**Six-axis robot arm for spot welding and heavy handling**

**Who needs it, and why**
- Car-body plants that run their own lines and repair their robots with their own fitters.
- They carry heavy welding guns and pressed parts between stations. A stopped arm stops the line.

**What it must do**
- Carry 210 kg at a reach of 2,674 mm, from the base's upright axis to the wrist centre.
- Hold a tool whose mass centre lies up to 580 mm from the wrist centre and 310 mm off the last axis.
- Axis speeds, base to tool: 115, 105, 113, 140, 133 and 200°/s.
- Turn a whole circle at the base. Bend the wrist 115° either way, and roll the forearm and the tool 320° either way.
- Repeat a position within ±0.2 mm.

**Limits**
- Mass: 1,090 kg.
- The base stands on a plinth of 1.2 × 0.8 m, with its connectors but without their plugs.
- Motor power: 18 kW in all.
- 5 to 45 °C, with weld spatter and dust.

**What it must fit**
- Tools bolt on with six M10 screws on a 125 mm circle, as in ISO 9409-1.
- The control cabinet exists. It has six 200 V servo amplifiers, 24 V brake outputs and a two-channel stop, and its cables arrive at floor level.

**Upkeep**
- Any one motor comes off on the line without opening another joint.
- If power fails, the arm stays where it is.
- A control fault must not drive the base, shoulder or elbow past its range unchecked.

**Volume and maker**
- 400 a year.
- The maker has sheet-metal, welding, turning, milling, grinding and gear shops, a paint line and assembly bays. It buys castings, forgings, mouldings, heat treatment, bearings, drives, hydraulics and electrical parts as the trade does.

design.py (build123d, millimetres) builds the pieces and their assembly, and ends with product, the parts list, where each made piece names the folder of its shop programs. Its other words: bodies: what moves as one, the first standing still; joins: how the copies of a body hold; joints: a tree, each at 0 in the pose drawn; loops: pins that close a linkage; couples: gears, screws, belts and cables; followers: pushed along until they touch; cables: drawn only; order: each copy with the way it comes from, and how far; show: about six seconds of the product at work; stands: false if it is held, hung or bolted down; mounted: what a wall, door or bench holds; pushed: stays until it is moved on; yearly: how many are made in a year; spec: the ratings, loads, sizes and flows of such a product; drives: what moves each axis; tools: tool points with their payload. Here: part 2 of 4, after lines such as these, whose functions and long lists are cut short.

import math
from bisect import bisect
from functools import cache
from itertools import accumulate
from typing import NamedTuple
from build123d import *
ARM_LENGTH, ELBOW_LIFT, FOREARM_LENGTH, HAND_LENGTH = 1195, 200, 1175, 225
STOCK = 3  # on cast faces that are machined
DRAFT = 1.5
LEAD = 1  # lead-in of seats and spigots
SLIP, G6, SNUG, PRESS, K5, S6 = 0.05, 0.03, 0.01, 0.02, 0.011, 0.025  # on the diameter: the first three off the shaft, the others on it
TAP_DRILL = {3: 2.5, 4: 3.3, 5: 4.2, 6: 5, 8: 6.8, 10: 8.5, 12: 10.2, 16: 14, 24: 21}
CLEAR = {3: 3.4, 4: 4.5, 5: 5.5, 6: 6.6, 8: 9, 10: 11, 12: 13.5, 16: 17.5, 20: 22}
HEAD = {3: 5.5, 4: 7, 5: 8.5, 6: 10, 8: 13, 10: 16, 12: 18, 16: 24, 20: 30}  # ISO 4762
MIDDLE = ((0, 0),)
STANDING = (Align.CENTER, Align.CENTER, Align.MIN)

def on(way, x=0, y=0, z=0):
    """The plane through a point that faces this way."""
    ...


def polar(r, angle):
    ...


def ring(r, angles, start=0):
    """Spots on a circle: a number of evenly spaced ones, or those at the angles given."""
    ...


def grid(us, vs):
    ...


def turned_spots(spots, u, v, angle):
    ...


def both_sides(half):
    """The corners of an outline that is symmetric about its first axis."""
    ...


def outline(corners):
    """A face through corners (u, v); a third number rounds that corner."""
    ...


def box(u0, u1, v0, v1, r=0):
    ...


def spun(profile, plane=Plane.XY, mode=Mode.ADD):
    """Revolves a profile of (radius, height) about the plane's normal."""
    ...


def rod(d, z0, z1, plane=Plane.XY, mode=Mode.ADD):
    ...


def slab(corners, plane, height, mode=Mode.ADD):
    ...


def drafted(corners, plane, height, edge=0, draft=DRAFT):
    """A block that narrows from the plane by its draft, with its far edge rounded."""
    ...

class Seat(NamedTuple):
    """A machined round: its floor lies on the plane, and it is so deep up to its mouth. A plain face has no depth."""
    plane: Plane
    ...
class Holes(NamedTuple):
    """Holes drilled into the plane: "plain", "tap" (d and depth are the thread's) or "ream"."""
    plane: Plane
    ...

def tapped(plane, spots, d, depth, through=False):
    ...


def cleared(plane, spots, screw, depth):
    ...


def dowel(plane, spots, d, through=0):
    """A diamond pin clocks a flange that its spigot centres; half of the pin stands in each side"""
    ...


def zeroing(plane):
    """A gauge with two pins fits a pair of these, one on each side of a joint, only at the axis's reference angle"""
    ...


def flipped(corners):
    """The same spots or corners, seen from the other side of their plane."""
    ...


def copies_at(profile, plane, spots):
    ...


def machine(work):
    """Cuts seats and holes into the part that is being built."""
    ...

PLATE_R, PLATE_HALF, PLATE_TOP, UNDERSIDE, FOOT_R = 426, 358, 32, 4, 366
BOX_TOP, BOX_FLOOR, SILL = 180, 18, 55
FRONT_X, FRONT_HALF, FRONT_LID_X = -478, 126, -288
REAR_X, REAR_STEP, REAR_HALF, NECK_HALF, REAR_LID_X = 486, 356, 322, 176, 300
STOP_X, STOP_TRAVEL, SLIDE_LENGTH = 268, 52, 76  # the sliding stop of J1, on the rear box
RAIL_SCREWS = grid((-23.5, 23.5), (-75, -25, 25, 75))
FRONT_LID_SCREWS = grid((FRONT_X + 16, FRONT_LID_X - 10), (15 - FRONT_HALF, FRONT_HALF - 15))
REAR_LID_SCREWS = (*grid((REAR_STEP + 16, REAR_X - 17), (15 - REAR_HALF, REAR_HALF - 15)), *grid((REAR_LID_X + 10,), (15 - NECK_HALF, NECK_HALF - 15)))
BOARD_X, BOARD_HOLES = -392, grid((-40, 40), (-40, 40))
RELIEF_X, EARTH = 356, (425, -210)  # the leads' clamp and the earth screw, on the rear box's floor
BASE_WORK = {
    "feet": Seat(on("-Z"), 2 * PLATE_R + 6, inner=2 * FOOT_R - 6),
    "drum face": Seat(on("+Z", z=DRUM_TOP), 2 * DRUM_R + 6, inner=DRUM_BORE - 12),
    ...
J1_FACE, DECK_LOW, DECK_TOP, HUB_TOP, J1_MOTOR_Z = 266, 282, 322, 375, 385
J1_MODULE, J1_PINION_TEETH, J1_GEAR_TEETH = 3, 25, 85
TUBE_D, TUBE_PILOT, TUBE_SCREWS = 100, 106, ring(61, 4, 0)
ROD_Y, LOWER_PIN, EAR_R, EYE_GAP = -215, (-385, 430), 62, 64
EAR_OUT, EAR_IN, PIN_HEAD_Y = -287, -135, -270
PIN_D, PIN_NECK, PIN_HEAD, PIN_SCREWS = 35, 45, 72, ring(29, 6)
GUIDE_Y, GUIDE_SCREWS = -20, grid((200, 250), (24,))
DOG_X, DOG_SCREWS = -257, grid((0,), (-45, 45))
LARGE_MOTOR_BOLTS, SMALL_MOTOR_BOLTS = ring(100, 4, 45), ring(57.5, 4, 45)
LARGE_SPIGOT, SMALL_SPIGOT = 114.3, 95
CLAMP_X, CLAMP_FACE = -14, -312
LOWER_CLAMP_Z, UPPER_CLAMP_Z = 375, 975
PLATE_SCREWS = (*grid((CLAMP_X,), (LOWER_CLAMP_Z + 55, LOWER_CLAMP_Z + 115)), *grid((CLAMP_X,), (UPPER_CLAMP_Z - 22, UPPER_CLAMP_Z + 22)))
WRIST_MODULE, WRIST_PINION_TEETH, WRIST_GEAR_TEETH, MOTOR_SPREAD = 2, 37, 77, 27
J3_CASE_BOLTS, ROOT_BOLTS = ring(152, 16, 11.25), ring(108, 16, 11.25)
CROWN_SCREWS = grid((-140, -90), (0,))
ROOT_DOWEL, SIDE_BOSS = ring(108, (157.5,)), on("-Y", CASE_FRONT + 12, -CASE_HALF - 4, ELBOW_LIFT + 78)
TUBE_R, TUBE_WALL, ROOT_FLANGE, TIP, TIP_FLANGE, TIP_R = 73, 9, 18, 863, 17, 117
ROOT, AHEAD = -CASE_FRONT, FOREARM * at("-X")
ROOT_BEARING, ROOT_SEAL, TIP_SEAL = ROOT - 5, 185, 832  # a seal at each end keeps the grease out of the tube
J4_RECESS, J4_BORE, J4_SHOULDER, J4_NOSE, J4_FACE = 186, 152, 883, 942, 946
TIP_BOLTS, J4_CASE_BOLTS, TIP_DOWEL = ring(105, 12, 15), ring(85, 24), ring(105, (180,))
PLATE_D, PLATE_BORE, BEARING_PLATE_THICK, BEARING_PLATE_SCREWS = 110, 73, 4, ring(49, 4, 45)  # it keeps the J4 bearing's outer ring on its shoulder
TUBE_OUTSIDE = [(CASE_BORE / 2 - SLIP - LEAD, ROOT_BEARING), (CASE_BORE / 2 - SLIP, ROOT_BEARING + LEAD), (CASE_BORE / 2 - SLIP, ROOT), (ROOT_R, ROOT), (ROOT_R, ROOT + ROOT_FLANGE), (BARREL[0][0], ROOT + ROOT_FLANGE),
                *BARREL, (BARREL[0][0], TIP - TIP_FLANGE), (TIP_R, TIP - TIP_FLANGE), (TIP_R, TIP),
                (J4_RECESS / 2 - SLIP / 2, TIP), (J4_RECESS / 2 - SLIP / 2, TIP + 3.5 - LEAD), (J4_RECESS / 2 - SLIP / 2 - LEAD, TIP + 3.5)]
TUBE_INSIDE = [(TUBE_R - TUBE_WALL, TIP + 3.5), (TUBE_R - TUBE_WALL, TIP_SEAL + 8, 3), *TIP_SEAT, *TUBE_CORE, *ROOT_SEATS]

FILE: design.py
TUBE_WORK = {
    "root": cleared(on("+Z", z=ROOT + ROOT_FLANGE), ROOT_BOLTS, 12, ROOT_FLANGE),
    "tip": cleared(on("-Z", z=TIP - TIP_FLANGE), TIP_BOLTS, 8, TIP_FLANGE),
    "root dowel": dowel(on("+Z", z=ROOT + ROOT_FLANGE), ROOT_DOWEL, 10, ROOT_FLANGE),
    "tip dowel": dowel(on("+Z", z=TIP), TIP_DOWEL, 6),
    "bearing plate": tapped(on("-Z", z=ROOT_BEARING), BEARING_PLATE_SCREWS, 5, 14),
}
# The J4 reducer is filled and vented through the tip's flange, on the far side
J4_PORTS = [Plane((u, v, TIP - TIP_FLANGE / 2), z_dir=(u, v, 0)) for u, v in ring(TIP_R, (-30, 30))]
for k, port in enumerate(J4_PORTS):
    TUBE_WORK |= {f"grease way {k}": Holes(port, MIDDLE, TAP_DRILL[8], TIP_R - TUBE_R + TUBE_WALL, through=True), f"grease port {k}": tapped(port, MIDDLE, 8, 11)}
J4_HOUSING = [(J4_RECESS / 2 + LEAD, TIP), (TIP_R, TIP), (TIP_R, TIP + 17), (TIP_R - 1, TIP + 18), (99, TIP + 18), (94, J4_NOSE - 22), (94, J4_NOSE - 10), (90, J4_NOSE - 9), (90, J4_NOSE - 2), (88, J4_NOSE),
              (J4_BORE / 2, J4_NOSE), (J4_BORE / 2, J4_SHOULDER + LEAD), (J4_BORE / 2 + LEAD, J4_SHOULDER), (J4_RECESS / 2, J4_SHOULDER), (J4_RECESS / 2, TIP + LEAD)]
J4_HOUSING_WORK = {
    "flange": tapped(on("-Z", z=TIP), TIP_BOLTS, 8, 18, True),
    "reducer": tapped(on("-Z", z=J4_SHOULDER), J4_CASE_BOLTS, 6, 13),
    "tip dowel": dowel(on("-Z", z=TIP), TIP_DOWEL, 6, 18),
    "dowel": dowel(on("-Z", z=J4_SHOULDER), ring(85, (7.5,)), 6),
    "zero": zeroing(on("+X", 94, 0, J4_NOSE - 16)),
}


@cache
def tube_pads():
    """A pad on top of the tube near its root, and a wedge behind the tip's flange on the near side."""
    top = [(-TUBE_R + 8, 312), (-TUBE_R - 11, 326, 8), (-TUBE_R - 11, 394, 8), (-TUBE_R + 8, 408)]
    with BuildPart() as pads:
        add([drafted(top, on("+X"), 26, 3), drafted(flipped(top), on("-X"), 26, 3)])
        loft([on("-X", -r) * outline(box(-half, half, -TIP + TIP_FLANGE + 2.5, -low, 4)) for r, half, low in ((TUBE_R - 8, 32, TIP - 100), (TUBE_R + 19, 22, TIP - TIP_FLANGE - 14))])
    return pads.part


def make_forearm_tube():
    with BuildPart() as tube:
        spun(TUBE_OUTSIDE + TUBE_INSIDE)
        add(tube_pads())
        machine(TUBE_WORK)
    return tube.part


def make_bearing_plate():
    with BuildPart() as plate:
        with BuildSketch():
            Circle(PLATE_D / 2)
            Circle(PLATE_BORE / 2, mode=Mode.SUBTRACT)
            with Locations(*BEARING_PLATE_SCREWS):
                Circle(CLEAR[5] / 2, mode=Mode.SUBTRACT)
        extrude(amount=BEARING_PLATE_THICK)
    return plate.part


def make_j4_housing():
    with BuildPart() as housing:
        spun(J4_HOUSING)
        machine(J4_HOUSING_WORK)
    return housing.part


# ================================================================ wrist: origin at its centre, the flange toward -x
NECK_R, NECK_BORE, NECK_SEAT, WRIST_FLANGE_R, WRIST_FLANGE = 45, 74, 100, 78, 30
WRIST_REAR, NECK_RECESS = FOREARM_LENGTH - J4_FACE, 88
BARREL_R, BARREL_FACE, J5_FACE, J5_DISC_R, J5_PILOT = 49, -50, 45, 92, 76
J4_CARRIER_BOLTS, J5_CARRIER_BOLTS, J5_CASE_BOLTS = ring(61, 16, 11.25), ring(64, range(45, 316, 15)), ring(102, 12, 15)
CARTRIDGE_D, CARTRIDGE_NOSE, CARTRIDGE_SCREWS = 75, 50, ring(30.5, (80, 150, 210, 280))
FORK_NEAR, FORK_FAR, RING_R, RING_FACE, J5_BORE = -53, 48, 111, 85, 186
OVAL_R, OVAL_SPAN, OVAL_FACE, OVAL_FLOOR, OVAL_ROOM_R, OVAL_THICK = 74, 86, -117, -90, 61, 8
CROSS_X, CROSS_SEAT, NOSE_FACE, NOSE_R, J6_BORE, J6_FLOOR, J6_FACE = -102, -60, -156, 82, 126, -139, -206
SPUR_MODULE, SPUR_TEETH, IDLER_TEETH = 1.5, 50, 30
FORK_SEAL, FORK_BEARING, FORK_JOURNAL, IDLER_SEAT = 58, 68, 80, OVAL_FLOOR + 1.5
IDLER = (CROSS_X / 2, math.sqrt((SPUR_MODULE * (SPUR_TEETH + IDLER_TEETH) / 2) ** 2 - (CROSS_X / 2) ** 2))
J6_CASE_BOLTS, J6_CARRIER_BOLTS = ring(70, [c + a for c in range(45, 360, 90) for a in (-22.5, -7.5, 7.5, 22.5)]), ring(37, 6)
OVAL_SCREWS = (*ring(67.5, range(-90, 91, 36)), *((u - OVAL_SPAN, v) for u, v in ring(67.5, range(90, 271, 36))), *grid((-OVAL_SPAN / 2,), (-67.5, 67.5)))
BODY_WORK = {
    "J4 face": Seat(on("+X", WRIST_REAR), 2 * WRIST_FLANGE_R + 6, inner=NECK_BORE - 12, over=6),
    "cartridge recess": Seat(on("+X", WRIST_REAR - 4), NECK_RECESS, 4, NECK_BORE - 12, over=1),
    "neck bore": Seat(on("+X", WRIST_REAR - NECK_SEAT), NECK_BORE, NECK_SEAT - 4, NECK_BORE - 12, fit=True, over=1),
    "bolt face": Seat(on("-X", WRIST_REAR - WRIST_FLANGE), 2 * WRIST_FLANGE_R + 6, inner=106, over=6),
    "J5 face": Seat(on("+Y", y=J5_FACE), 2 * J5_DISC_R + 6, inner=J5_PILOT - 12, over=6),
    "J5 pilot": Seat(on("+Y", y=J5_FACE - 6), J5_PILOT, 6, J5_PILOT - 12, fit=True, over=1),
    "barrel face": Seat(on("-Y", y=BARREL_FACE), 2 * BARREL_R + 6, inner=CARTRIDGE_NOSE - 12, over=5),
    "barrel bore": Seat(on("-Y", y=BARREL_FACE + 15), CARTRIDGE_NOSE, 15, CARTRIDGE_NOSE - 12, fit=True, over=1),
    "J4 bolts": cleared(on("+X", WRIST_REAR), J4_CARRIER_BOLTS, 8, WRIST_FLANGE),
    "J5 bolts": tapped(on("+Y", y=J5_FACE), J5_CARRIER_BOLTS, 8, 22, True),
    "cartridge screws": tapped(on("-Y", y=BARREL_FACE), CARTRIDGE_SCREWS, 5, 9),
    "J4 dowel": dowel(on("+X", WRIST_REAR), ring(61, (180,)), 6),
    "J5 dowel": dowel(on("+Y", y=J5_FACE), ring(64, (30,)), 6),
    "J4 zero": zeroing(on("+Y", WRIST_REAR - WRIST_FLANGE / 2, WRIST_FLANGE_R)),
    "J5 zero": zeroing(on("+Z", 0, J5_FACE - 8, J5_DISC_R)),
    "grease inlet": tapped(on("-Z", z=-BARREL_R), MIDDLE, 8, 12, True),  # of the mitre gears' room
    "grease outlet": tapped(on("+Z", z=BARREL_R), MIDDLE, 8, 12, True),
}
TILT_WORK = {
    "ring face": Seat(on("+Y", y=RING_FACE), 2 * RING_R + 6, inner=J5_BORE - 12),
    "J5 bore": Seat(on("+Y", y=FORK_FAR - 1), J5_BORE, RING_FACE - FORK_FAR + 1, J5_BORE - 12, fit=True, over=1),
    "oval face": Seat(on("-Y", -OVAL_SPAN / 2, OVAL_FACE), 2 * OVAL_R + OVAL_SPAN + 8, inner=2 * OVAL_ROOM_R - 8),
    "bearing bore": Seat(on("-Y", y=-FORK_SEAL), 95, -FORK_SEAL - OVAL_FLOOR, 83, fit=True, over=1),  # the seal stops on its floor, and the bearing floats in it
    "idler seat": Seat(on("-Y", IDLER[0], IDLER_SEAT, IDLER[1]), 22),
    "cartridge recess": Seat(on("-Y", CROSS_X, CROSS_SEAT), CARTRIDGE_D + 1, CROSS_SEAT - OVAL_FLOOR, 38, over=1),
    "cartridge bore": Seat(on("-Y", CROSS_X, -8), CARTRIDGE_NOSE, -8 - CROSS_SEAT, fit=True, over=1),
    "nose face": Seat(on("-X", NOSE_FACE), 2 * NOSE_R + 6, inner=J6_BORE - 12, over=12),
    "J6 bore": Seat(on("-X", J6_FLOOR), J6_BORE, J6_FLOOR - NOSE_FACE, 38, fit=True, over=1),
    "gear way": Seat(on("-X", CROSS_X - 2), 53, CROSS_X - 2 - J6_FLOOR, over=1),
    "J5 bolts": tapped(on("+Y", y=RING_FACE), J5_CASE_BOLTS[1:8], 8, 18),
    "J5 through bolts": tapped(on("+Y", y=RING_FACE), J5_CASE_BOLTS[8:] + J5_CASE_BOLTS[:1], 8, RING_FACE - FORK_FAR + 3),  # they clamp it on the mill
    "cover screws": tapped(on("-Y", y=OVAL_FACE), OVAL_SCREWS, 5, 11),
    "cartridge screws": tapped(on("-Y", CROSS_X, CROSS_SEAT), CARTRIDGE_SCREWS, 5, 9),
    "idler pin": Holes(on("-Y", IDLER[0], IDLER_SEAT, IDLER[1]), MIDDLE, 15, 24, "ream"),
    "J6 bolts": tapped(on("-X", NOSE_FACE), J6_CASE_BOLTS, 6, 12),
    "J5 dowel": dowel(on("+Y", y=RING_FACE), ring(102, (180,)), 6),
    "J6 dowels": dowel(on("-X", NOSE_FACE), ring(70, (85, 265)), 6),
    "J6 zero": zeroing(Plane((NOSE_FACE + 12, *polar(NOSE_R, 135)), z_dir=(0, *polar(1, 135)))),
    "J6 grease": tapped(on("+Z", -122, 0, 64), MIDDLE, 8, 40, True),  # it fills the J6 reducer past its mitre gears
    "front stud": tapped(on("+Z", -60, 64, 97), MIDDLE, 6, 11),  # two studs, set with thread locker, take the gauge for J5's zero
    "rear stud": tapped(on("+Z", -38, 64, 106), MIDDLE, 6, 11),
}
J5_COVER = [(0, 20), (83, 20), (87, 0), (RING_R - 1, 0), (RING_R - 1, 8), (93, 8), (90, 26, 8), (0, 26)]
J5_COVER_WORK = {"bolts": cleared(on("+Z", z=8), J5_CASE_BOLTS, 8, 8), "plug": tapped(on("+Z", z=26), MIDDLE, 8, 6, True)}
OVAL_WORK = {"sinks": Seat(on("+Z", z=3), 10, OVAL_THICK - 3, spots=OVAL_SCREWS, over=1), "screws": cleared(on("+Z", z=3), OVAL_SCREWS, 5, 3),
             "plugs": tapped(on("+Z", z=OVAL_THICK), grid((-67,), (-45, 45)), 8, OVAL_THICK, True)}
FLANGE_R, FLANGE_BORE, FLANGE_THICK = 71, 46, HAND_LENGTH + J6_FACE
FLANGE_WORK = {
    "sinks": Seat(on("+Z", z=FLANGE_THICK - 13), 20, 13, spots=J6_CARRIER_BOLTS, over=1),
    "bolts": cleared(on("+Z", z=FLANGE_THICK - 13), J6_CARRIER_BOLTS, 12, FLANGE_THICK - 13),
    "tool bolts": tapped(on("+Z", z=FLANGE_THICK), ring(62.5, 6, 30), 10, FLANGE_THICK, True),
    "tool dowel": Holes(on("+Z", z=FLANGE_THICK), ring(62.5, (0,)), 10, 11, "ream"),
    "second tool dowel": Holes(on("+Z", z=FLANGE_THICK), ring(62.5, (180,)), 8, 11, "ream"),
    "dowels": dowel(on("-Z"), ring(40, (30, 210)), 6),
    "zero notch": Seat(on("+Z", z=FLANGE_THICK - 8), 5, 8, spots=ring(FLANGE_R, (225,)), over=1),
}


def oval(r):
    return box(-OVAL_SPAN - r, r, -r, r, r)


@cache
def body_outer():
    front = WRIST_REAR - WRIST_FLANGE
    with BuildPart() as body:
        spun([(0, 0), (NECK_R, 0), (NECK_R, front - 5.5, 7), (WRIST_FLANGE_R, front - 1.5), (WRIST_FLANGE_R, WRIST_REAR + 2), (0, WRIST_REAR + 2)], on("+X"))
        spun([(0, BARREL_FACE - 2), (BARREL_R, BARREL_FACE - 2), (BARREL_R, 22, 6), (J5_DISC_R, 28, 3), (J5_DISC_R, J5_FACE + 2), (0, J5_FACE + 2)], on("+Y"))
    return body.part


@cache
def body_rooms():
    """The neck's bore and the room of the four mitre gears."""
    seat = WRIST_REAR - NECK_SEAT
    with BuildPart() as rooms:
        spun([(0, 0), (NECK_BORE / 2 + 1, 0), (NECK_BORE / 2 + 1, seat), (NECK_BORE / 2 - STOCK, seat + 8), (NECK_BORE / 2 - STOCK, WRIST_REAR + 12), (0, WRIST_REAR + 12)], on("+X"))
        spun([(0, BARREL_FACE - 12), (CARTRIDGE_NOSE / 2 - STOCK, BARREL_FACE - 12), (CARTRIDGE_NOSE / 2 - STOCK, BARREL_FACE + 14), (39, BARREL_FACE + 14, 3), (39, J5_FACE - 8),
              (J5_PILOT / 2 - 2, J5_FACE - 5), (J5_PILOT / 2 - 2, J5_FACE + 12), (0, J5_FACE + 12)], on("+Y"))
    return rooms.part


def make_wrist_body():
    with BuildPart() as body:
        add(body_outer())
        add(body_rooms(), mode=Mode.SUBTRACT)
        machine(BODY_WORK)
    return body.part


@cache
def tilt_outer():
    """A fork: the ring of the J5 reducer, the oval gear case, and a wedge between them that clears the neck at 130 degrees."""
    wedge = [(-63, 0, 29), (-117, 64, 8), (-140, 64), (-140, -64), (-117, -64, 8)]
    web = both_sides([(-150, -58), (-54, -96)])
    with BuildPart() as fork:
        spun([(0, FORK_FAR), (RING_R + 1, FORK_FAR, 5), (RING_R, RING_FACE + STOCK), (0, RING_FACE + STOCK)], on("+Y"))
        add(drafted(web, on("+Y", y=FORK_FAR + 1), 30, 5, 3))
        add(drafted(oval(OVAL_R + 2), on("-Y", y=FORK_NEAR), FORK_NEAR - OVAL_FACE + STOCK))
        slab(wedge, on("-Y", y=FORK_FAR + 4), FORK_FAR - FORK_NEAR + 8)
        spun([(0, 121), (NOSE_R, 131, 3), (NOSE_R, 2 - NOSE_FACE), (0, 2 - NOSE_FACE)], on("-X"))
        rod(2 * J5_DISC_R + 6, 20, FORK_FAR, on("+Y"), Mode.SUBTRACT)
    return fork.part


@cache
def tilt_rooms():
    with BuildPart() as rooms:
        rod(J5_BORE - 2 * STOCK, FORK_FAR - 5, RING_FACE + 10, on("+Y"))
        add(drafted(oval(OVAL_ROOM_R), on("+Y", y=OVAL_FACE - 5), OVAL_FLOOR - OVAL_FACE + 5, 2))
        rod(89, -FORK_NEAR - 5, 100, on("-Y"))
        rod(44, 12, 100, on("-Y", CROSS_X))
        spun([(0, -CROSS_X + 6), (22, -CROSS_X + 6), (22, STOCK - J6_FLOOR), (J6_BORE / 2 - STOCK, STOCK - J6_FLOOR), (J6_BORE / 2 - STOCK, 12 - NOSE_FACE), (0, 12 - NOSE_FACE)], on("-X"))
    return rooms.part


def make_tilting_housing():
    with BuildPart() as fork:
        add(tilt_outer())
        add(tilt_rooms(), mode=Mode.SUBTRACT)
        machine(TILT_WORK)
    return fork.part


def make_j5_cover():
    with BuildPart() as cover:
        spun(J5_COVER)
        machine(J5_COVER_WORK)
    return cover.part


def make_oval_cover():
    with BuildPart() as cover:
        slab(oval(OVAL_R), Plane.XY, OVAL_THICK)
        chamfer(cover.faces().sort_by(Axis.Z)[-1].edges(), LEAD)
        machine(OVAL_WORK)
    return cover.part


# ================================================================ turned pieces
def stepped(outside, inside=(), lead=0.5):
    """The profile of a turned piece from its (diameter, length) steps along z, outside and inside, with every outer corner broken."""
    def side(steps, into):
        ends, points = [0, *accumulate(length for _, length in steps)], []
        for k, (d, _) in enumerate(steps):
            for other, z, inward in ((k - 1, ends[k], 1), (k + 1, ends[k + 1], -1)):
                step = into * (steps[other][0] - d) / 2 if 0 <= other < len(steps) else 2 * lead
                cut = min(lead, step)
                points += [(d / 2 + into * cut, z), (d / 2, z + inward * cut)][::inward] if cut > 0 else [(d / 2, z)]
        return [p for p, before in zip(points, [(0, -1), *points]) if math.dist(p, before) > 1e-6]
    length = sum(length for _, length in outside)
    return side(outside, -1) + (side(inside, 1)[::-1] if inside else [(0, length), (0, 0)])


class Key(NamedTuple):
    """A parallel key to DIN 6885, and how deep it lies in its shaft."""
    width: float
    height: float
    sunk: float
    length: float
    play: float = 0  # in the hub's keyway

    @property
    def keyway(self):
        return self.width + self.play

    def top(self, shaft):
        return round(shaft) / 2 - self.sunk + self.height

    def seat(self, shaft, z):
        """The floor of its pocket, on the shaft's +x side."""
        return Plane((round(shaft) / 2 - self.sunk, 0, z), x_dir=(0, 0, 1), z_dir=(1, 0, 0))

    def corners(self):
        return box(-self.length / 2, self.length / 2, -self.width / 2, self.width / 2, self.width / 2)


SMALL_KEY, LOW_KEY = Key(5, 5, 3, 14), Key(8, 5, 3, 16)
KEY_PLAY = 0.08  # a keyway of D10 on a key of h9: hubs are pushed onto the motors by hand, so that no press loads an encoder
LARGE_MOTOR_KEY, SMALL_MOTOR_KEY, SLEEVE_KEY = Key(10, 8, 5, 36, KEY_PLAY), Key(6, 6, 3.5, 36, KEY_PLAY), Key(20, 12, 7.5, 34)


class Clip(NamedTuple):
    """A retaining ring: the shaft or bore that it is for, its groove's diameter, and its section."""
    name: str
    seat: float
    floor: float
    thick: float
    high: float

    def groove(self, face, way):
        """Floor, from and to; the ring bears on this face, and lies above (1) or below (-1) it."""
        return (self.floor, *sorted((face, face + way * (self.thick + 0.1))))


CLIP_15, CLIP_30, CLIP_75 = Clip("circlip DIN 471 15", 15, 14.3, 1, 2.2), Clip("circlip DIN 471 30", 30, 28.6, 1.5, 3.5), Clip("snap ring SW 75", 75, 73.4, 2, 3.4)
CLIP_35, CLIP_55 = Clip("snap ring SB 35", 35, 36.2, 1.5, 2.3), Clip("snap ring SB 55", 55, 56.3, 1.5, 2.3)


class Turned(NamedTuple):
    outside: list
    inside: list = ()
    keyway: tuple = ()  # key and bore, and where it ends if it is blind
    pockets: tuple = ()  # key, shaft and place of each
    teeth: tuple = ()  # module, number, from, to
    spline: tuple = ()  # the same, inside
    grooves: tuple = ()  # floor, from and to of each
    recesses: tuple = ()  # the same, inside
    work: dict = {}

    @property
    def length(self):
        return sum(length for _, length in self.outside)

    @property
    def profile(self):
        return stepped(self.outside, self.inside)


def set_screw(hub, bore, z, d):
    """Opposite the key; it holds the hub along a motor's shaft."""
    return {"set screw": tapped(on("-X", -hub / 2, 0, z), MIDDLE, d, (hub - bore) / 2 + 1, True)}


def tips(module, teeth):
    return module * (teeth + 2)


def tooth_gap(module, teeth):
    """One gap of an involute wheel as a hob with round tips leaves it, centred on +x."""
    pitch, press, round_r = module * teeth / 2, math.radians(20), 0.38 * module
    half = math.pi * module / 4 + BACKLASH * module / 2
    deep = 1.25 * module - round_r
    aside = half - deep * math.tan(press) - round_r / math.cos(press)

    def rolled(u, v, slope):
        """Where the hob's point, u aside and v under its pitch line, cuts the wheel."""
        roll = (v / slope - u) / pitch
        return Vector(pitch - v, u + roll * pitch).rotate(Axis.Z, -math.degrees(roll))

    flank_start = deep + round_r * math.sin(press)
    root = [rolled(aside + round_r * math.cos(a), deep + round_r * math.sin(a), math.tan(a)) for a in (math.radians(a) for a in (89, 60, 40, 28, 20))]
    flank = [rolled(half - v * math.tan(press), v, math.tan(press)) for v in (flank_start - k * 0.42 * module for k in range(6))]
    upper = [Edge.make_spline(root), Edge.make_spline(flank)]
    lower = [edge.mirror(Plane.XZ) for edge in upper]
    out, low = flank[-1], root[0]
    far = [out, Vector(pitch + 2 * module, out.Y), Vector(pitch + 2 * module, -out.Y), Vector(out.X, -out.Y)]
    return Face(Wire([*upper, *lower, Edge.make_line(low, (low.X, -low.Y)), *(Edge.make_line(a, b) for a, b in zip(far, far[1:]))]))


def involute(base, r):
    return math.tan(a := math.acos(min(base / r, 1))) - a


def spline_flanks(module, teeth, steps=2):
    """Points along each flank of a hub with 20 degree involute splines, in their order round it; a space is centred on +x."""
    pitch = module * teeth / 2
    base = pitch * math.cos(math.radians(20))
    low, high = max(base, pitch - 1.1 * module), pitch + 1.2 * module
    radii = [low + (high - low) * k / steps for k in range(steps + 1)]
    flank = [(r, math.degrees((math.pi / 2 + SPLINE_PLAY) / teeth + involute(base, pitch) - involute(base, r))) for r in radii]
    return [[polar(r, 360 * k / teeth + side * half) for r, half in flank[::-side]] for k in range(teeth) for side in (-1, 1)]


def cut_spline(module, teeth, z0, z1):
    flanks = spline_flanks(module, teeth)
    edges = [edge for flank, following in zip(flanks, flanks[1:] + flanks[:1]) for edge in (Edge.make_three_point_arc(*flank), Edge.make_line(flank[-1], following[0]))]
    extrude(Face(Wire(edges)).moved(Pos(0, 0, z0 - 1)), z1 - z0 + 2, dir=(0, 0, 1), mode=Mode.SUBTRACT)


def cut_keyway(key, bore, z0, z1):
    slab(box(0, key.top(bore) + 0.2, -key.keyway / 2, key.keyway / 2), on("+Z", z=z0 - 1), z1 - z0 + 2, Mode.SUBTRACT)


def turned_piece(piece):
    with BuildPart() as part:
        spun(piece.profile)
        for floor, z0, z1 in piece.grooves:
            spun(box(floor / 2, floor, z0, z1), mode=Mode.SUBTRACT)
        for floor, z0, z1 in piece.recesses:
            rod(floor, z0, z1, mode=Mode.SUBTRACT)
        if piece.teeth:
            module, teeth, z0, z1 = piece.teeth
            gap = Solid.extrude(tooth_gap(module, teeth).moved(Pos(0, 0, z0 - 0.5)), (0, 0, z1 - z0 + 1))
            add([gap.rotate(Axis.Z, 360 * (k + 0.5) / teeth) for k in range(teeth)], mode=Mode.SUBTRACT)
        if piece.spline:
            cut_spline(*piece.spline)
        if piece.keyway:
            key, bore, end, *_ = *piece.keyway, piece.length
            cut_keyway(key, bore, 0, end)
        for key, shaft, z in piece.pockets:
            slab(key.corners(), key.seat(shaft, z), 10, Mode.SUBTRACT)
        machine(piece.work)
    return part.part


BACKLASH, SPLINE_PLAY, SHIM = 0.02, 0.04, 0.5  # the first two of the module, on each side of a pair; a shim behind each mitre gear sets its mesh
J1_GEAR_Z, J1_WIDTH, J1_SLEEVE, TUBE_FOOT = 306, 36, 140, 108
J1_SLEEVE_TOP = J1_GEAR_Z + J1_WIDTH
PINION_START, J5_TEETH_AT, J4_TEETH_AT, WRIST_WIDTH = 52, 74, 91, 14  # both meshes lie on the motors' shafts
J5_BEARING, J4_SHAFT_AT, J4_SHAFT_END, J5_SHAFT_AT, J5_SHAFT_END, J6_SHAFT_AT = 128, 139, 890, 108, 935, 162
MITRE_SEAT, LARGE_MITRE_SEAT, MIDDLE_TIP, MIDDLE_END, NECK_BEARINGS, NEEDLES = 37, 58, 51, 280, (72, 205), (92, 264)
CROSS_TIP, CROSS_BEARINGS, SPUR_AT, SPUR_WIDTH, IDLER_BEARING = 19, (MITRE_SEAT, 79), 96, 12, 97.5
J4_SPLINE, J5_SPLINE, J6_SPLINE = (1, 50), (1, 28), (0.8, 17)  # module and teeth; the shafts slide in them as the forearm warms
J4_SHAFT_LENGTH, J5_SHAFT_LENGTH, J6_SHAFT_LENGTH, MIDDLE_LENGTH = J4_SHAFT_END - J4_SHAFT_AT, J5_SHAFT_END - J5_SHAFT_AT, FOREARM_LENGTH - CROSS_TIP - J6_SHAFT_AT, MIDDLE_END - MIDDLE_TIP
J1_GEAR = Turned([(166, 8), (tips(J1_MODULE, J1_GEAR_TEETH), J1_WIDTH)], [(J1_SLEEVE - 1.5 * PRESS, J1_WIDTH + 8)], (SLEEVE_KEY, J1_SLEEVE), teeth=(J1_MODULE, J1_GEAR_TEETH, 8, 8 + J1_WIDTH))
J1_PINION = Turned([(tips(J1_MODULE, J1_PINION_TEETH), J1_WIDTH + 4), (58, 20)], [(35, J1_WIDTH + 24)], (LARGE_MOTOR_KEY, 35), teeth=(J1_MODULE, J1_PINION_TEETH, 0, J1_WIDTH + 4), work=set_screw(58, 35, J1_WIDTH + 14, 8))
J4_PINION, J5_PINION = (Turned([(36, z - PINION_START), (tips(WRIST_MODULE, WRIST_PINION_TEETH), WRIST_WIDTH)], [(19, z - PINION_START + WRIST_WIDTH)], (SMALL_MOTOR_KEY, 19),
                               teeth=(WRIST_MODULE, WRIST_PINION_TEETH, z - PINION_START, z - PINION_START + WRIST_WIDTH), work=set_screw(36, 19, 12, 6)) for z in (J4_TEETH_AT, J5_TEETH_AT))
WHEEL_D, WHEEL_TEETH = tips(WRIST_MODULE, WRIST_GEAR_TEETH), (WRIST_MODULE, WRIST_GEAR_TEETH, 0, WRIST_WIDTH)
J4_GEAR = Turned([(WHEEL_D, WRIST_WIDTH), (70, ROOT_BEARING - J4_TEETH_AT - WRIST_WIDTH - 1), (58, 1)], [(58, J5_BEARING - 5 - J4_TEETH_AT), (55 - K5, 15), (50 - 3 * PRESS, ROOT_BEARING - J5_BEARING - 10)],
                 (LOW_KEY, 50), teeth=WHEEL_TEETH, recesses=(CLIP_55.groove(J5_BEARING - J4_TEETH_AT, -1),))
J5_GEAR = Turned([(WHEEL_D, WRIST_WIDTH), (46, J5_BEARING - J5_TEETH_AT - WRIST_WIDTH - 1), (41, 1)], [(35 - 2 * PRESS, J5_BEARING - J5_TEETH_AT)], (LOW_KEY, 35), teeth=WHEEL_TEETH)
# A neck behind each shaft's spline lets the hob run out, and a recess behind each hub's lets the slotting tool.
J4_SHAFT = Turned([(50 + PRESS, ROOT_BEARING + 16 - J4_SHAFT_AT), (55, 24), (56, J4_SHAFT_END - ROOT_BEARING - 104), (55, 20), (tips(*J4_SPLINE), 44)], [(41, J4_SHAFT_LENGTH)],
                  pockets=((LOW_KEY, 50, 12),), teeth=(*J4_SPLINE, J4_SHAFT_LENGTH - 28, J4_SHAFT_LENGTH), grooves=((47.3, J4_SHAFT_LENGTH - 43.5, J4_SHAFT_LENGTH - 28),))
J5_SHAFT = Turned([(35 + PRESS, J5_BEARING + 10 - J5_SHAFT_AT), (38, J5_SHAFT_END - J5_BEARING - 10)], [(26, J5_SHAFT_LENGTH - 6), (31, 6)], pockets=((LOW_KEY, 35, 10.5),),
                  spline=(*J5_SPLINE, J5_SHAFT_LENGTH - 42, J5_SHAFT_LENGTH), recesses=((31, J5_SHAFT_LENGTH - 48, J5_SHAFT_LENGTH - 42),))
J6_SHAFT = Turned([(11, 4), (15, J6_SHAFT_LENGTH - 4)], pockets=((SMALL_KEY, 15, J6_SHAFT_LENGTH - 9.5),), teeth=(*J6_SPLINE, 4, 24),
                  grooves=((11.5, 24, 36), CLIP_15.groove(FOREARM_LENGTH - MITRE_SEAT - 11 - J6_SHAFT_AT, -1)))
COUPLING = Turned([(32, 54), (24, 82)], [(19, 46), (18, 5), (13, 82), (16, 3)], (SMALL_MOTOR_KEY, 19, 48), spline=(*J6_SPLINE, 51, 136), recesses=((25, 46, 50),), work=set_screw(32, 19, 19, 5))
MIDDLE_SHAFT = Turned([(30 + K5, NECK_BEARINGS[0] + 13 - MIDDLE_TIP), (36, NECK_BEARINGS[1] - NECK_BEARINGS[0] - 13), (30 + K5, 19), (tips(*J5_SPLINE) - 0.2, MIDDLE_END - NECK_BEARINGS[1] - 19)],
                      [(21 - PRESS, NEEDLES[0] + 16 - MIDDLE_TIP), (17, NEEDLES[1] - NEEDLES[0] - 16), (21 - PRESS, 16)], pockets=((LOW_KEY, 30, 10),), teeth=(*J5_SPLINE, MIDDLE_LENGTH - 32, MIDDLE_LENGTH),
                      grooves=(CLIP_30.groove(NECK_BEARINGS[1] + 13 - MIDDLE_TIP, 1), (25.4, MIDDLE_LENGTH - 46, MIDDLE_LENGTH - 32)))
NECK_START = NECK_BEARINGS[0] - 2
NECK_CARTRIDGE = Turned([(66, WRIST_REAR - NECK_SEAT + 4 - NECK_START), (NECK_BORE - SLIP, NECK_SEAT - 8), (NECK_RECESS - SLIP, 6.9)],
                        [(55 - K5, 15), (49, NECK_BEARINGS[1] - NECK_BEARINGS[0] - 13), (55 - K5, WRIST_REAR + 2.9 - NECK_BEARINGS[1])])
CARTRIDGE_TOP = CROSS_BEARINGS[1] + 9
SPUR_END = SPUR_AT + SPUR_WIDTH
# A spur gear goes on after its cartridge, so it is pushed on by hand and a circlip holds it: a press would load the bearings' balls.
CROSS_SHAFT = Turned([(15 + K5, CROSS_BEARINGS[0] + 9 - CROSS_TIP), (19, CROSS_BEARINGS[1] - CROSS_BEARINGS[0] - 9), (15 + K5, 9), (15 - SNUG, SPUR_END + 3 - CARTRIDGE_TOP)],
                     pockets=((SMALL_KEY, 15, 9), (SMALL_KEY, 15, SPUR_END - CROSS_TIP - 10)), grooves=(CLIP_15.groove(SPUR_END - CROSS_TIP, 1),))
SPUR_HUB = SPUR_AT - CARTRIDGE_TOP
SPUR_GEAR = Turned([(20, 1.5), (28, SPUR_HUB - 1.5), (tips(SPUR_MODULE, SPUR_TEETH), SPUR_WIDTH)], [(15, SPUR_HUB + SPUR_WIDTH)], (SMALL_KEY, 15), teeth=(SPUR_MODULE, SPUR_TEETH, SPUR_HUB, SPUR_HUB + SPUR_WIDTH))
IDLER_GEAR = Turned([(tips(SPUR_MODULE, IDLER_TEETH), SPUR_WIDTH)], [(32 - PRESS, IDLER_BEARING + 9 - SPUR_AT), (27, SPUR_AT + SPUR_WIDTH - IDLER_BEARING - 9)], teeth=(SPUR_MODULE, IDLER_TEETH, 0, SPUR_WIDTH))
IDLER_ROOT, IDLER_COLLAR = 22, IDLER_BEARING + IDLER_SEAT
IDLER_PIN = Turned([(15 + 1.5 * PRESS, IDLER_ROOT), (19, IDLER_COLLAR), (15 + K5 / 2, 13)], grooves=(CLIP_15.groove(IDLER_ROOT + IDLER_COLLAR + 9, 1),))

# The J1 mesh always loads the same spot of the bearing's inner ring, so the tube slips into that ring; the outer ring is pressed.
CABLE_TUBE = Turned([(TUBE_D - 0.4, J1_SLEEVE_TOP - TUBE_FOOT - 14), (TUBE_D - G6, 14), (TUBE_PILOT - SLIP, HUB_TOP - 2 - J1_SLEEVE_TOP), (136, 8)], [(86, HUB_TOP + 6 - TUBE_FOOT)],
                    grooves=((95.2, 9, 13),), work={"screws": cleared(on("+Z", z=HUB_TOP + 6 - TUBE_FOOT), TUBE_SCREWS, 6, 8)})
PIN_SHANK, PIN_FLOAT = 88, 0.2  # the pin seats on its head, and its shoulder stays clear of the bearing's inner ring
BALANCER_PIN = Turned([(PIN_D - G6, PIN_SHANK + PIN_FLOAT), (PIN_NECK - G6, ROD_Y - EYE_GAP / 2 - PIN_HEAD_Y - PIN_FLOAT), (PIN_HEAD, 8)], work={"screws": cleared(on("+Z", z=PIN_SHANK + ROD_Y - EYE_GAP / 2 - PIN_HEAD_Y + 8), PIN_SCREWS, 6, 8)})
EYE_SHIELD = Turned([(124, 5)], [(44 - PRESS, 5)])
TOOL_FLANGE = Turned([(2 * FLANGE_R, FLANGE_THICK)], [(FLANGE_BORE, FLANGE_THICK)], work=FLANGE_WORK)


def cartridge(seat, body, grooves=()):
    """Carries a cross shaft in two bearings; seat is the y of the face that it is screwed to, and body its steps from there."""
    length = CARTRIDGE_TOP - MITRE_SEAT - 1
    work = {"sinks": Seat(on("+Z", z=length - 6), 9.5, 6, spots=CARTRIDGE_SCREWS, over=1), "screws": cleared(on("+Z", z=length - 6), CARTRIDGE_SCREWS, 5, CARTRIDGE_TOP + seat - 6)}
    return Turned([(CARTRIDGE_NOSE - SLIP, -seat - MITRE_SEAT - 1), *body], [(32 - K5, 8), (27, length - 17), (32 - K5, 9)], grooves=grooves, work=work)


REAR_CARTRIDGE = cartridge(BARREL_FACE, [(FORK_JOURNAL, FORK_BEARING + BARREL_FACE), (CARTRIDGE_D + K5, CARTRIDGE_TOP - FORK_BEARING)], (CLIP_75.groove(FORK_BEARING + 9 - MITRE_SEAT, 1),))
FRONT_CARTRIDGE = cartridge(CROSS_SEAT, [(CARTRIDGE_D, CARTRIDGE_TOP + CROSS_SEAT)])


def make_j1_gear():
    return turned_piece(J1_GEAR)


def make_j1_pinion():
    return turned_piece(J1_PINION)


def make_j4_pinion():
    return turned_piece(J4_PINION)


def make_j5_pinion():
    return turned_piece(J5_PINION)


def make_j4_gear():
    return turned_piece(J4_GEAR)


def make_j5_gear():
    return turned_piece(J5_GEAR)


def make_j4_shaft():
    return turned_piece(J4_SHAFT)


def make_j6_shaft():
    return turned_piece(J6_SHAFT)


def make_middle_shaft():
    return turned_piece(MIDDLE_SHAFT)


def make_neck_cartridge():
    return turned_piece(NECK_CARTRIDGE)


def make_rear_cartridge():
    return turned_piece(REAR_CARTRIDGE)


def make_front_cartridge():
    return turned_piece(FRONT_CARTRIDGE)


def make_cross_shaft():
    return turned_piece(CROSS_SHAFT)


def make_spur_gear():
    return turned_piece(SPUR_GEAR)


def make_idler_gear():
    return turned_piece(IDLER_GEAR)


def make_idler_pin():
    return turned_piece(IDLER_PIN)


def make_cable_tube():
    return turned_piece(CABLE_TUBE)


def make_balancer_pin():
    return turned_piece(BALANCER_PIN)


def make_eye_shield():
    return turned_piece(EYE_SHIELD)


def make_tool_flange():
    return turned_piece(TOOL_FLANGE)


def make_j5_shaft():
    return turned_piece(J5_SHAFT)


def make_j6_coupling():
    return turned_piece(COUPLING)


# ---------------------------------------------------------------- mitre gears: the cone's apex is the origin
class Mitre(NamedTuple):
    module: float
    teeth: int
    face: float
    bore: float
    key: Key
    front: float
    hub: list  # (diameter, z) of each step behind the teeth
    seat: tuple = ()  # diameter and floor of a bearing's seat in its mouth
    recesses: tuple = ()

    @property
    def cone(self):
        return self.module * self.teeth / math.sqrt(2)

    def point(self, rise, scale=1):
        """Radius and z on the back cone, this far above the pitch line, drawn toward the apex by scale."""
        return scale * (self.cone + rise) / math.sqrt(2), scale * (self.cone - rise) / math.sqrt(2)

    @property
    def profile(self):
        toe, tip, under = 1 - self.face / self.cone, 0.8 * self.module, -1.6 * self.module
        rim, back = self.point(under)
        steps = [p for (d, z), before in zip(self.hub, [back, *(z for _, z in self.hub)]) for p in ((d / 2, before), (d / 2, z))]
        r, z = self.point(0, toe)
        return [*self.mouth, (r + z - self.front, self.front), self.point(tip, toe), self.point(tip), (rim, back), *steps, (self.bore / 2, self.hub[-1][1])]

    @property
    def mouth(self):
        if not self.seat:
            return [(self.bore / 2, self.front)]
        d, floor = self.seat
        return [(self.bore / 2, floor), (d / 2, floor), (d / 2, self.front + LEAD), (d / 2 + LEAD, self.front)]

    def flank(self):
        """Half a gap at the heel, from the middle of its floor to past the tip: points of the involute on the back cone."""
        base, wheel = self.cone * math.cos(math.radians(20)), self.teeth * math.sqrt(2)
        points = []
        for rise in (-1.1, -1.1, -0.55, 0.2, 1):
            r = self.cone + rise * self.module
            half = (math.pi / 2 + BACKLASH) / wheel + involute(base, r) - involute(base, self.cone) if points else 0
            radius, z = self.point(rise * self.module)
            points.append(Vector(radius, 0, z).rotate(Axis.Z, math.degrees(half * math.sqrt(2))))
        return points

    def gap(self):
        def section(distance):
            _, *side = (p * (distance * math.sqrt(2) / (p.X + p.Z)) for p in self.flank())
            other = [Vector(p.X, -p.Y, p.Z) for p in side]
            walls = [edge for root, *rest in (side, other) for edge in (Edge.make_line(root, rest[0]), Edge.make_three_point_arc(*rest))]
            return Wire([*walls, Edge.make_line(side[0], other[0]), Edge.make_line(side[-1], other[-1])])
        return Solid.make_loft([section(self.cone - self.face - 2), section(self.cone + 2)], ruled=True)


SMALL_MITRE = Mitre(3, 15, 8, 15 - PRESS, SMALL_KEY, 19.5, [(26, MITRE_SEAT - 2), (20, MITRE_SEAT - SHIM)])
LARGE_MITRE = Mitre(4, 16, 7.5, 30 - PRESS, LOW_KEY, 29, [(46, LARGE_MITRE_SEAT - 3), (37, LARGE_MITRE_SEAT - SHIM)])
# The neck's gear holds the ball bearing that locates the J6 shaft both ways, right behind that shaft's own gear.
NECK_MITRE = LARGE_MITRE._replace(hub=[(46, NECK_BEARINGS[0] - 3), (37, NECK_BEARINGS[0] - SHIM)], seat=(35, MITRE_SEAT + 11), recesses=(CLIP_35.groove(MITRE_SEAT, -1),))


def mitre_gear(gear):
    with BuildPart() as part:
        spun(gear.profile)
        add([gear.gap().rotate(Axis.Z, 360 * (k + 0.5) / gear.teeth) for k in range(gear.teeth)], mode=Mode.SUBTRACT)
        cut_keyway(gear.key, gear.bore, gear.front, gear.hub[-1][1])
        for floor, z0, z1 in gear.recesses:
            rod(floor, z0, z1, mode=Mode.SUBTRACT)
    return part.part


def make_small_mitre_gear():
    return mitre_gear(SMALL_MITRE)


def make_large_mitre_gear():
    return mitre_gear(LARGE_MITRE)


def make_neck_mitre_gear():
    return mitre_gear(NECK_MITRE)


# ================================================================ rod eye and J1 stops
EYE_R, EYE_WIDTH, EYE_BORE, EYE_NECK, STUD, STUD_LENGTH = 73, 50, 62, 96, 24, 28
EYE_WORK = {
    "near face": Seat(on("+Z", z=EYE_WIDTH / 2), 130, inner=EYE_BORE - 12),
    "far face": Seat(on("-Z", z=-EYE_WIDTH / 2), 130, inner=EYE_BORE - 12),
    "bore": Seat(on("+Z", z=-EYE_WIDTH / 2 - 1), EYE_BORE, EYE_WIDTH + 1, EYE_BORE - 12, fit=True, over=1),
    "rod face": Seat(on("+X", EYE_NECK), 116),
    "stud": tapped(on("+X", EYE_NECK), MIDDLE, STUD, STUD_LENGTH + 3),
}


@cache
def eye_casting():
    drop = [(EYE_NECK + 2, -42), (EYE_NECK + 2, 42), (72, 42, 20), (22, EYE_R, 70), (-EYE_R, EYE_R, EYE_R - 1), (-EYE_R, -EYE_R, EYE_R - 1), (22, -EYE_R, 70), (72, -42, 20)]
    with BuildPart() as eye:
        for way in ("+Z", "-Z"):
            add(drafted(drop, on(way), EYE_WIDTH / 2 + 1.5, 3))
            add(drafted(box(68, EYE_NECK + STOCK, -44, 44, 5), on(way), 33, 4))
        spun([(0, -40), (EYE_BORE / 2 - 2, -40), (EYE_BORE / 2 - 4, 0), (EYE_BORE / 2 - 2, 40), (0, 40)], mode=Mode.SUBTRACT)
    return eye.part


def make_rod_eye():
    with BuildPart() as eye:
        add(eye_casting())
        machine(EYE_WORK)
    return eye.part


DOG_PLATE, DOG_FINGER, DOG_THICK, DOG_HIGH = (40, 124), 50, 14, 62
DOG_WORK = {"screws": cleared(on("+Z", z=DOG_THICK), DOG_SCREWS, 12, DOG_THICK)}


def make_j1_stop():
    wide, long = DOG_PLATE
    with BuildPart() as dog:
        Box(wide, long, DOG_THICK, align=STANDING)
        Box(wide, DOG_FINGER, DOG_HIGH, align=STANDING)
        machine(DOG_WORK)
    return dog.part


# The J1 stop pushes the slide along its rail until it meets a buffer, so that J1 makes a whole turn and no more
RAIL_WIDE, RAIL_LENGTH, RAIL_HIGH, RAIL_FLOOR = 60, 2 * STOP_TRAVEL + SLIDE_LENGTH, 24, 5
T_SLOT, T_NECK, SLIDE_PLAY = (32, 10), 21, 0.5  # width and height of the slot's foot
SLIDE_FINGER, SLIDE_HIGH = 36, 59
RAIL_WORK = {"screws": cleared(on("+Z", z=RAIL_HIGH), RAIL_SCREWS, 6, RAIL_HIGH)}


def make_stop_rail():
    with BuildPart() as rail:
        Box(RAIL_WIDE, RAIL_LENGTH, RAIL_HIGH, align=STANDING)
        with Locations((0, 0, RAIL_FLOOR)):
            for wide, high in (T_SLOT, (T_NECK, RAIL_HIGH)):
                Box(wide, RAIL_LENGTH, high, align=STANDING, mode=Mode.SUBTRACT)
        machine(RAIL_WORK)
    return rail.part


def make_stop_slide():
    with BuildPart() as slide:
        Box(T_SLOT[0] - 2 * SLIDE_PLAY, SLIDE_LENGTH, T_SLOT[1] - SLIDE_PLAY, align=STANDING)
        Box(T_NECK - 2 * SLIDE_PLAY, SLIDE_FINGER, SLIDE_HIGH, align=STANDING)
    return slide.part


# ================================================================ sheet metal
class Panel(NamedTuple):
    """A flat of a folded piece: u runs along the strip from the bend before it, v across."""
    corners: list
    holes: tuple = ()  # u, v, diameter
    windows: tuple = ()

    @property
    def length(self):
        return max(c[0] for c in self.corners)

    def face(self):
        return Face(outline(self.corners).outer_wire(), [*(Wire.make_circle(d / 2, on("+Z", u, v)) for u, v, d in self.holes), *(outline(w).outer_wire() for w in self.windows)])


class Sheet(NamedTuple):
    """Panels in a row; each bend is (angle, v from, v to), with an inner radius of one thickness."""
    thick: float
    panels: list
    bends: list = ()
    work: tuple = ()

    def pivot(self, angle):
        return 2 * self.thick if angle > 0 else -self.thick

    def frames(self):
        frames = [Location()]
        for panel, (angle, *_) in zip(self.panels, self.bends):
            frames.append(frames[-1] * Pos(panel.length, 0, self.pivot(angle)) * Rot(0, -angle, 0) * Pos(0, 0, -self.pivot(angle)))
        return frames

    def top(self, k):
        return Plane(self.frames()[k] * Pos(0, 0, self.thick))


def folded(sheet):
    with BuildPart() as part:
        for frame, panel, bend in zip(sheet.frames(), sheet.panels, [*sheet.bends, None]):
            extrude(panel.face().moved(frame), sheet.thick, dir=Plane(frame).z_dir)
            if bend:
                angle, v0, v1 = bend
                end = (on("+X", panel.length) * outline(box(v0, v1, 0, sheet.thick))).moved(frame)
                revolve(end, Axis((frame * Pos(panel.length, 0, sheet.pivot(angle))).position, Plane(frame).y_dir * -math.copysign(1, angle)), abs(angle))
        machine(sheet.work)
    return part.part


def leg(length, half, r=5):
    """A panel's outline, with its far corners rounded."""
    return [(0, -half), (length, -half, r), (length, half, r), (0, half)]


def strap(inside, high, width):
    """A hat that holds the harness, with two screws in each foot."""
    t, foot = 2, 18
    spots = lambda u: tuple((u, v, CLEAR[6]) for v in (12 - width / 2, width / 2 - 12))
    first = [(foot - u, v, *r) for u, v, *r in leg(foot, width / 2)]
    side, top = Panel(box(0, high - 3 * t, -width / 2, width / 2)), Panel(box(0, inside - 2 * t, -width / 2, width / 2))
    return Sheet(t, [Panel(first, spots(9)), side, top, side, Panel(leg(foot, width / 2), spots(foot - 9))], [(a, -width / 2, width / 2) for a in (90, -90, -90, 90)])


def strap_screws(sheet):
    """Its screws' spots, measured from the middle of the hat."""
    middle = strap_middle(sheet)
    return grid((9 - middle, middle - 9), [v for _, v, _ in sheet.panels[0].holes])


def strap_middle(sheet):
    return (sheet.frames()[2] * Pos(sheet.panels[2].length / 2, 0)).position.X


def clamp_plate(low, high, screws, spare=()):
    """Its countersunk screws lie under the harness, and a row of spare holes beside it."""
    half = strap_middle(STRAP) + 2
    holes = (*((x - CLAMP_X, z, CLEAR[6]) for x, z in screws), *((9 - half, v, 7) for v in spare))
    return Sheet(PLATE_THICK, [Panel(box(-half, half, low, high, 8), holes)], work=(tapped(on("+Z", z=PLATE_THICK), strap_screws(STRAP), 6, PLATE_THICK, True),))


def sunk_screws(sheet):
    return [(u, v) for u, v, d in sheet.panels[0].holes if d == CLEAR[6]]


def countersunk(sheet):
    with BuildPart() as plate:
        add(folded(sheet))
        add(copies_at([(0, -SINK_D / 2), (SINK_D / 2, 0), (0, 0)], on("+Z", z=sheet.thick), sunk_screws(sheet)), mode=Mode.SUBTRACT)
    return plate.part


STRAP, SMALL_STRAP, PLATE_THICK, SINK_D = strap(78, 76, 64), strap(56, 54, 60), 6, 13.5
BASE_WORK["relief"] = tapped(on("+Z", z=BOX_FLOOR), turned_spots(strap_screws(STRAP), RELIEF_X, 0, 90), 6, BOX_FLOOR, True)
LOWER_PLATE = clamp_plate(-42, 135, [(x, z - LOWER_CLAMP_Z) for x, z in PLATE_SCREWS[:2]], range(64, 125, 20))
UPPER_PLATE = clamp_plate(-42, 50, [(x, z - UPPER_CLAMP_Z) for x, z in PLATE_SCREWS[2:]])
BOX_LEAN = (BOX_TOP - UNDERSIDE) * math.tan(math.radians(DRAFT))
FRONT_LID, REAR_LID = FRONT_LID_X - FRONT_X - BOX_LEAN - 1.5, REAR_X - BOX_LEAN - REAR_LID_X - 1.5
FRONT_COVER = Sheet(2, [Panel([(0, -119, 5), (FRONT_LID, -119), (FRONT_LID, 119), (0, 119, 5)], tuple((FRONT_LID_X - x, y, CLEAR[6]) for x, y in FRONT_LID_SCREWS)), Panel(leg(137, 119))], [(DRAFT - 90, -119, 119)])
SOCKETS, SOCKET_SCREWS, SOCKET_CUT = grid((60, 112), (-76, 76)), grid((-16, 16), (-65, 65)), (36, 112)  # bulkhead housings of size 24 B, three for power and one for signals
COVER_EARTH = (70, -178)
LID_STEP, LID_NECK, LID_HALF = REAR_STEP + 7 - REAR_LID_X, NECK_HALF - 7, REAR_HALF - 7
REAR_COVER = Sheet(2, [Panel(both_sides([(0, -LID_NECK, 5), (LID_STEP, -LID_NECK, 20), (LID_STEP, -LID_HALF, 5), (REAR_LID, -LID_HALF)]), tuple((x - REAR_LID_X, y, CLEAR[6]) for x, y in REAR_LID_SCREWS)),
                       Panel(leg(155, LID_HALF), (*((u + a, v + b, CLEAR[4]) for u, v in SOCKETS for a, b in SOCKET_SCREWS), (*COVER_EARTH, CLEAR[6])),
                             tuple(box(u - SOCKET_CUT[0] / 2, u + SOCKET_CUT[0] / 2, v - SOCKET_CUT[1] / 2, v + SOCKET_CUT[1] / 2, 3) for u, v in SOCKETS))], [(DRAFT - 90, -LID_HALF, LID_HALF)])
# The guide's foot lies on the swivel; on its upright, u is the height and v is x.
GUIDE_FOOT = 38
GUIDE_EDGE = [(0, 182), (0, 268), (20, 272), (20, 311, 10), (116, 311, 200), (240, 243, 220), (321, 120, 15), (251, 70, 15), (146, 146, 150), (20, 141, 10), (20, 178)]
GUIDE_STRAPS = ((228, 160, -50), (101, 240, -22))  # u, v and turn
GUIDE_SPARE = ((215, 238), (166, 267), (159, 244), (126, 290), (56, 290), (68, 176))
GUIDE = Sheet(PLATE_THICK, [Panel([(0, 182, 6), (GUIDE_FOOT, 182), (GUIDE_FOOT, 268), (0, 268, 6)], tuple((GUIDE_FOOT + PLATE_THICK - y, x, CLEAR[8]) for x, y in GUIDE_SCREWS)), Panel(GUIDE_EDGE, tuple((u, v, 7) for u, v in GUIDE_SPARE))], [(90, 182, 268)])
GUIDE_FACE = Plane(GUIDE.frames()[1] * Rot(180, 0, 0))
GUIDE = GUIDE._replace(work=(tapped(GUIDE_FACE, tuple(p for u, v, turn in GUIDE_STRAPS for p in turned_spots(strap_screws(SMALL_STRAP), u, -v, 90 - turn)), 6, PLATE_THICK, True),))
# The elbow's bracket lies on the gear case and slopes down over its near side; v is x.
BRACKET_START, BRACKET_REACH, ELBOW_STRAP = 24, 125, (66, -92, 12)
ELBOW_BRACKET = Sheet(PLATE_THICK, [Panel([(0, -158, 6), (BRACKET_REACH, -158), (BRACKET_REACH, -10), (60, -72), (0, -72, 6)], tuple((BRACKET_START - y, x, CLEAR[8]) for x, y in CROWN_SCREWS)),
                          Panel([(0, -158), (26, -158, 3), (26, -200, 3), (50, -200, 3), (50, -158, 3), (122, -158, 12), (122, -78, 20), (66, -10, 20), (0, -10)], ((38, -184, 7),))], [(-60, -158, -10)])
ELBOW_BRACKET = ELBOW_BRACKET._replace(work=(tapped(ELBOW_BRACKET.top(1), turned_spots(strap_screws(STRAP), *ELBOW_STRAP[:2], 90 + ELBOW_STRAP[2]), 6, PLATE_THICK, True),))
BOARD_SIDE, BOARD_THICK, BOARD_LIFT, BATTERY_PLUG = 96, 1.6, 8, (41, 0)
CELL_X, CELL_PITCH, CELL_PEGS = 10, 21, ((-2.75, -6), (-49.25, 6))  # three AA holders, from their plus pins


def make_front_cover():
    return folded(FRONT_COVER)


def make_rear_cover():
    return folded(REAR_COVER)


def make_harness_guide():
    return folded(GUIDE)


def make_elbow_bracket():
    return folded(ELBOW_BRACKET)


def make_harness_strap():
    return folded(STRAP)


def make_small_strap():
    return folded(SMALL_STRAP)


def make_lower_clamp_plate():
    return countersunk(LOWER_PLATE)


def make_upper_clamp_plate():
    return countersunk(UPPER_PLATE)


def make_battery_board():
    with BuildPart() as board:
        with BuildSketch():
            Rectangle(BOARD_SIDE, BOARD_SIDE)
            with Locations(*BOARD_HOLES):
                Circle(1.6, mode=Mode.SUBTRACT)
            with Locations(*grid((CELL_X,), (-CELL_PITCH, 0, CELL_PITCH))), Locations(*CELL_PEGS):
                Circle(1.3, mode=Mode.SUBTRACT)
        extrude(amount=BOARD_THICK)
    return board.part


# ================================================================ bought units
GAP = 0.1  # between the fixed and the moving part of a unit


def stack(outside, inside=(), start=0, mode=Mode.ADD):
    spun(stepped(outside, inside), on("+Z", z=start), mode)


def room_for(steps, start, gap=GAP):
    """Cuts the room that a stepped part turns in."""
    ends = [start, *(start + z for z in accumulate(length for _, length in steps))]
    sizes = [0, *(d for d, _ in steps), 0]
    ends = [z + math.copysign(gap, below - above) for z, below, above in zip(ends, sizes, sizes[1:])]
    walls = [(d / 2 + gap, z) for (d, _), span in zip(steps, zip(ends, ends[1:])) for z in span]
    spun([(0, ends[0]), *walls, (0, ends[-1])], mode=Mode.SUBTRACT)


def thread(d, pitch, start, end, male=False):
    return {"male": male, "d": d, "pitch": pitch, "from": list(start), "to": list(end)}


class Motor(NamedTuple):
    """An AC servo: its flange's face is z = 0 and its shaft points up, with the key on +x. Both sockets face +y."""
    name: str
    side: float
    corners: float
    flange: float
    bolts: tuple
    screw: int
    spigot: tuple  # diameter, height
    shaft: list
    key: Key
    ends: tuple  # behind the flange: stator, brake, encoder
    encoder_d: float
    plug: int  # the power socket's thread
    grams: tuple  # stator, rotor, brake, encoder
    rated: float
    peak: float

    @property
    def rotor(self):
        """Its steps, from the tail that stands in the encoder."""
        journal, neck = self.shaft[0]
        return [(0.6 * journal, self.ends[1] - self.ends[0] + 10), (journal, 14), (0.5 * self.side, self.ends[0] - self.flange - 24), (journal, self.flange + 10 + neck), self.shaft[1]]

    @property
    def rotor_start(self):
        return -self.ends[1] - 10

    def socket(self, part):
        """The mouth of the power socket on the brake (1) or of the signal socket on the encoder (2)."""
        return on("+Y", 0, (self.side, self.encoder_d)[part - 1] / 2 + SOCKET_HIGH, -(self.ends[part - 1] + self.ends[part]) / 2)

    def socket_d(self, part):
        return self.plug if part == 1 else SIGNAL_PLUG

    def socket_thread(self, part):
        return thread(self.socket_d(part), 1, self.socket(part).origin, self.socket(part).offset(-SOCKET_THREAD).origin, True)

    def section(self, by=0):
        """The body's square, with its corners cut back for the bolts."""
        half, notch = self.side / 2 - by, self.bolts[0][0] - HEAD[self.screw] / 2 - 2 - by
        return [(*turned_spots([spot], 0, 0, 90 * k)[0], r) for k in range(4) for *spot, r in ((half, notch, 2), (notch, notch, self.screw / 2), (notch, half, 2))]


SIGNAL_PLUG, SOCKET_HIGH, SOCKET_THREAD = 17, 10, 7  # round servo connectors
# Both motors give their rated torque up to 1500 rpm, and their rated power from there to 4500. They are wound for 0.72 N m an ampere, and so make 196 V at that speed.
LARGE, SMALL = (1, 2, 3), (4, 5, 6)
LARGE_MOTOR = Motor("AC servo motor 4.5 kW 200 V 40 A with 24 V brake and absolute encoder", 180, 224, 18, LARGE_MOTOR_BOLTS, 12, (LARGE_SPIGOT, 4), [(45, 19), (35 - SNUG, 60)], LARGE_MOTOR_KEY,
                    (170, 232, 275), 110, 50, (14000, 5500, 3500, 500), 28.6, 72)
SMALL_MOTOR = Motor("AC servo motor 1.5 kW 200 V 13 A with 24 V brake and absolute encoder", 100, 134, 12, SMALL_MOTOR_BOLTS, 8, (SMALL_SPIGOT, 3), [(25, 7), (19 - SNUG, 48)], SMALL_MOTOR_KEY,
                    (138, 175, 205), 72, 23, (4300, 1400, 1100, 300), 9.55, 21.5)


def add_key(key, shaft, z):
    slab(key.corners(), key.seat(shaft, z), key.height)


def stator(motor):
    half = motor.side / 2
    with BuildPart() as part:
        slab(box(-half, half, -half, half), on("-Z"), motor.flange)
        rod(motor.corners, -motor.flange, 0, mode=Mode.INTERSECT)
        slab(motor.section(), on("-Z", z=-motor.flange), motor.ends[0] - motor.flange)
        stack([(motor.spigot[0] - SLIP, motor.spigot[1] + 1)], start=-1)
        room_for(motor.rotor, motor.rotor_start)
        machine([cleared(on("-Z", z=-motor.flange), motor.bolts, motor.screw, motor.flange)])
    return part.part


def rotor(motor):
    with BuildPart() as part:
        stack(motor.rotor, start=motor.rotor_start)
        add_key(motor.key, motor.shaft[1][0], sum(length for _, length in motor.shaft) - 4 - motor.key.length / 2)
    return part.part


def brake(motor):
    with BuildPart() as part:
        slab(motor.section(1), on("-Z", z=-motor.ends[0]), motor.ends[1] - motor.ends[0])
        half = motor.plug / 2 + 4
        slab(box(-half, half, -half, half, 3), motor.socket(1).offset(-SOCKET_HIGH - 2), SOCKET_HIGH + 2 - SOCKET_THREAD)
        rod(motor.plug, -SOCKET_HIGH, 0, motor.socket(1))
        room_for(motor.rotor, motor.rotor_start)
    return part.part


def encoder(motor):
    r, (_, front, rear) = motor.encoder_d / 2, motor.ends
    with BuildPart() as part:
        spun([(0, -front), (r, -front), (r, -rear, 5), (0, -rear)])
        slab(box(-13, 13, -13, 13, 3), motor.socket(2).offset(-SOCKET_HIGH - 6), SOCKET_HIGH + 6 - SOCKET_THREAD)
        rod(SIGNAL_PLUG, -SOCKET_HIGH, 0, motor.socket(2))
        room_for(motor.rotor, motor.rotor_start)
    return part.part


def plug_reach(d):
    return d / 2 + 20
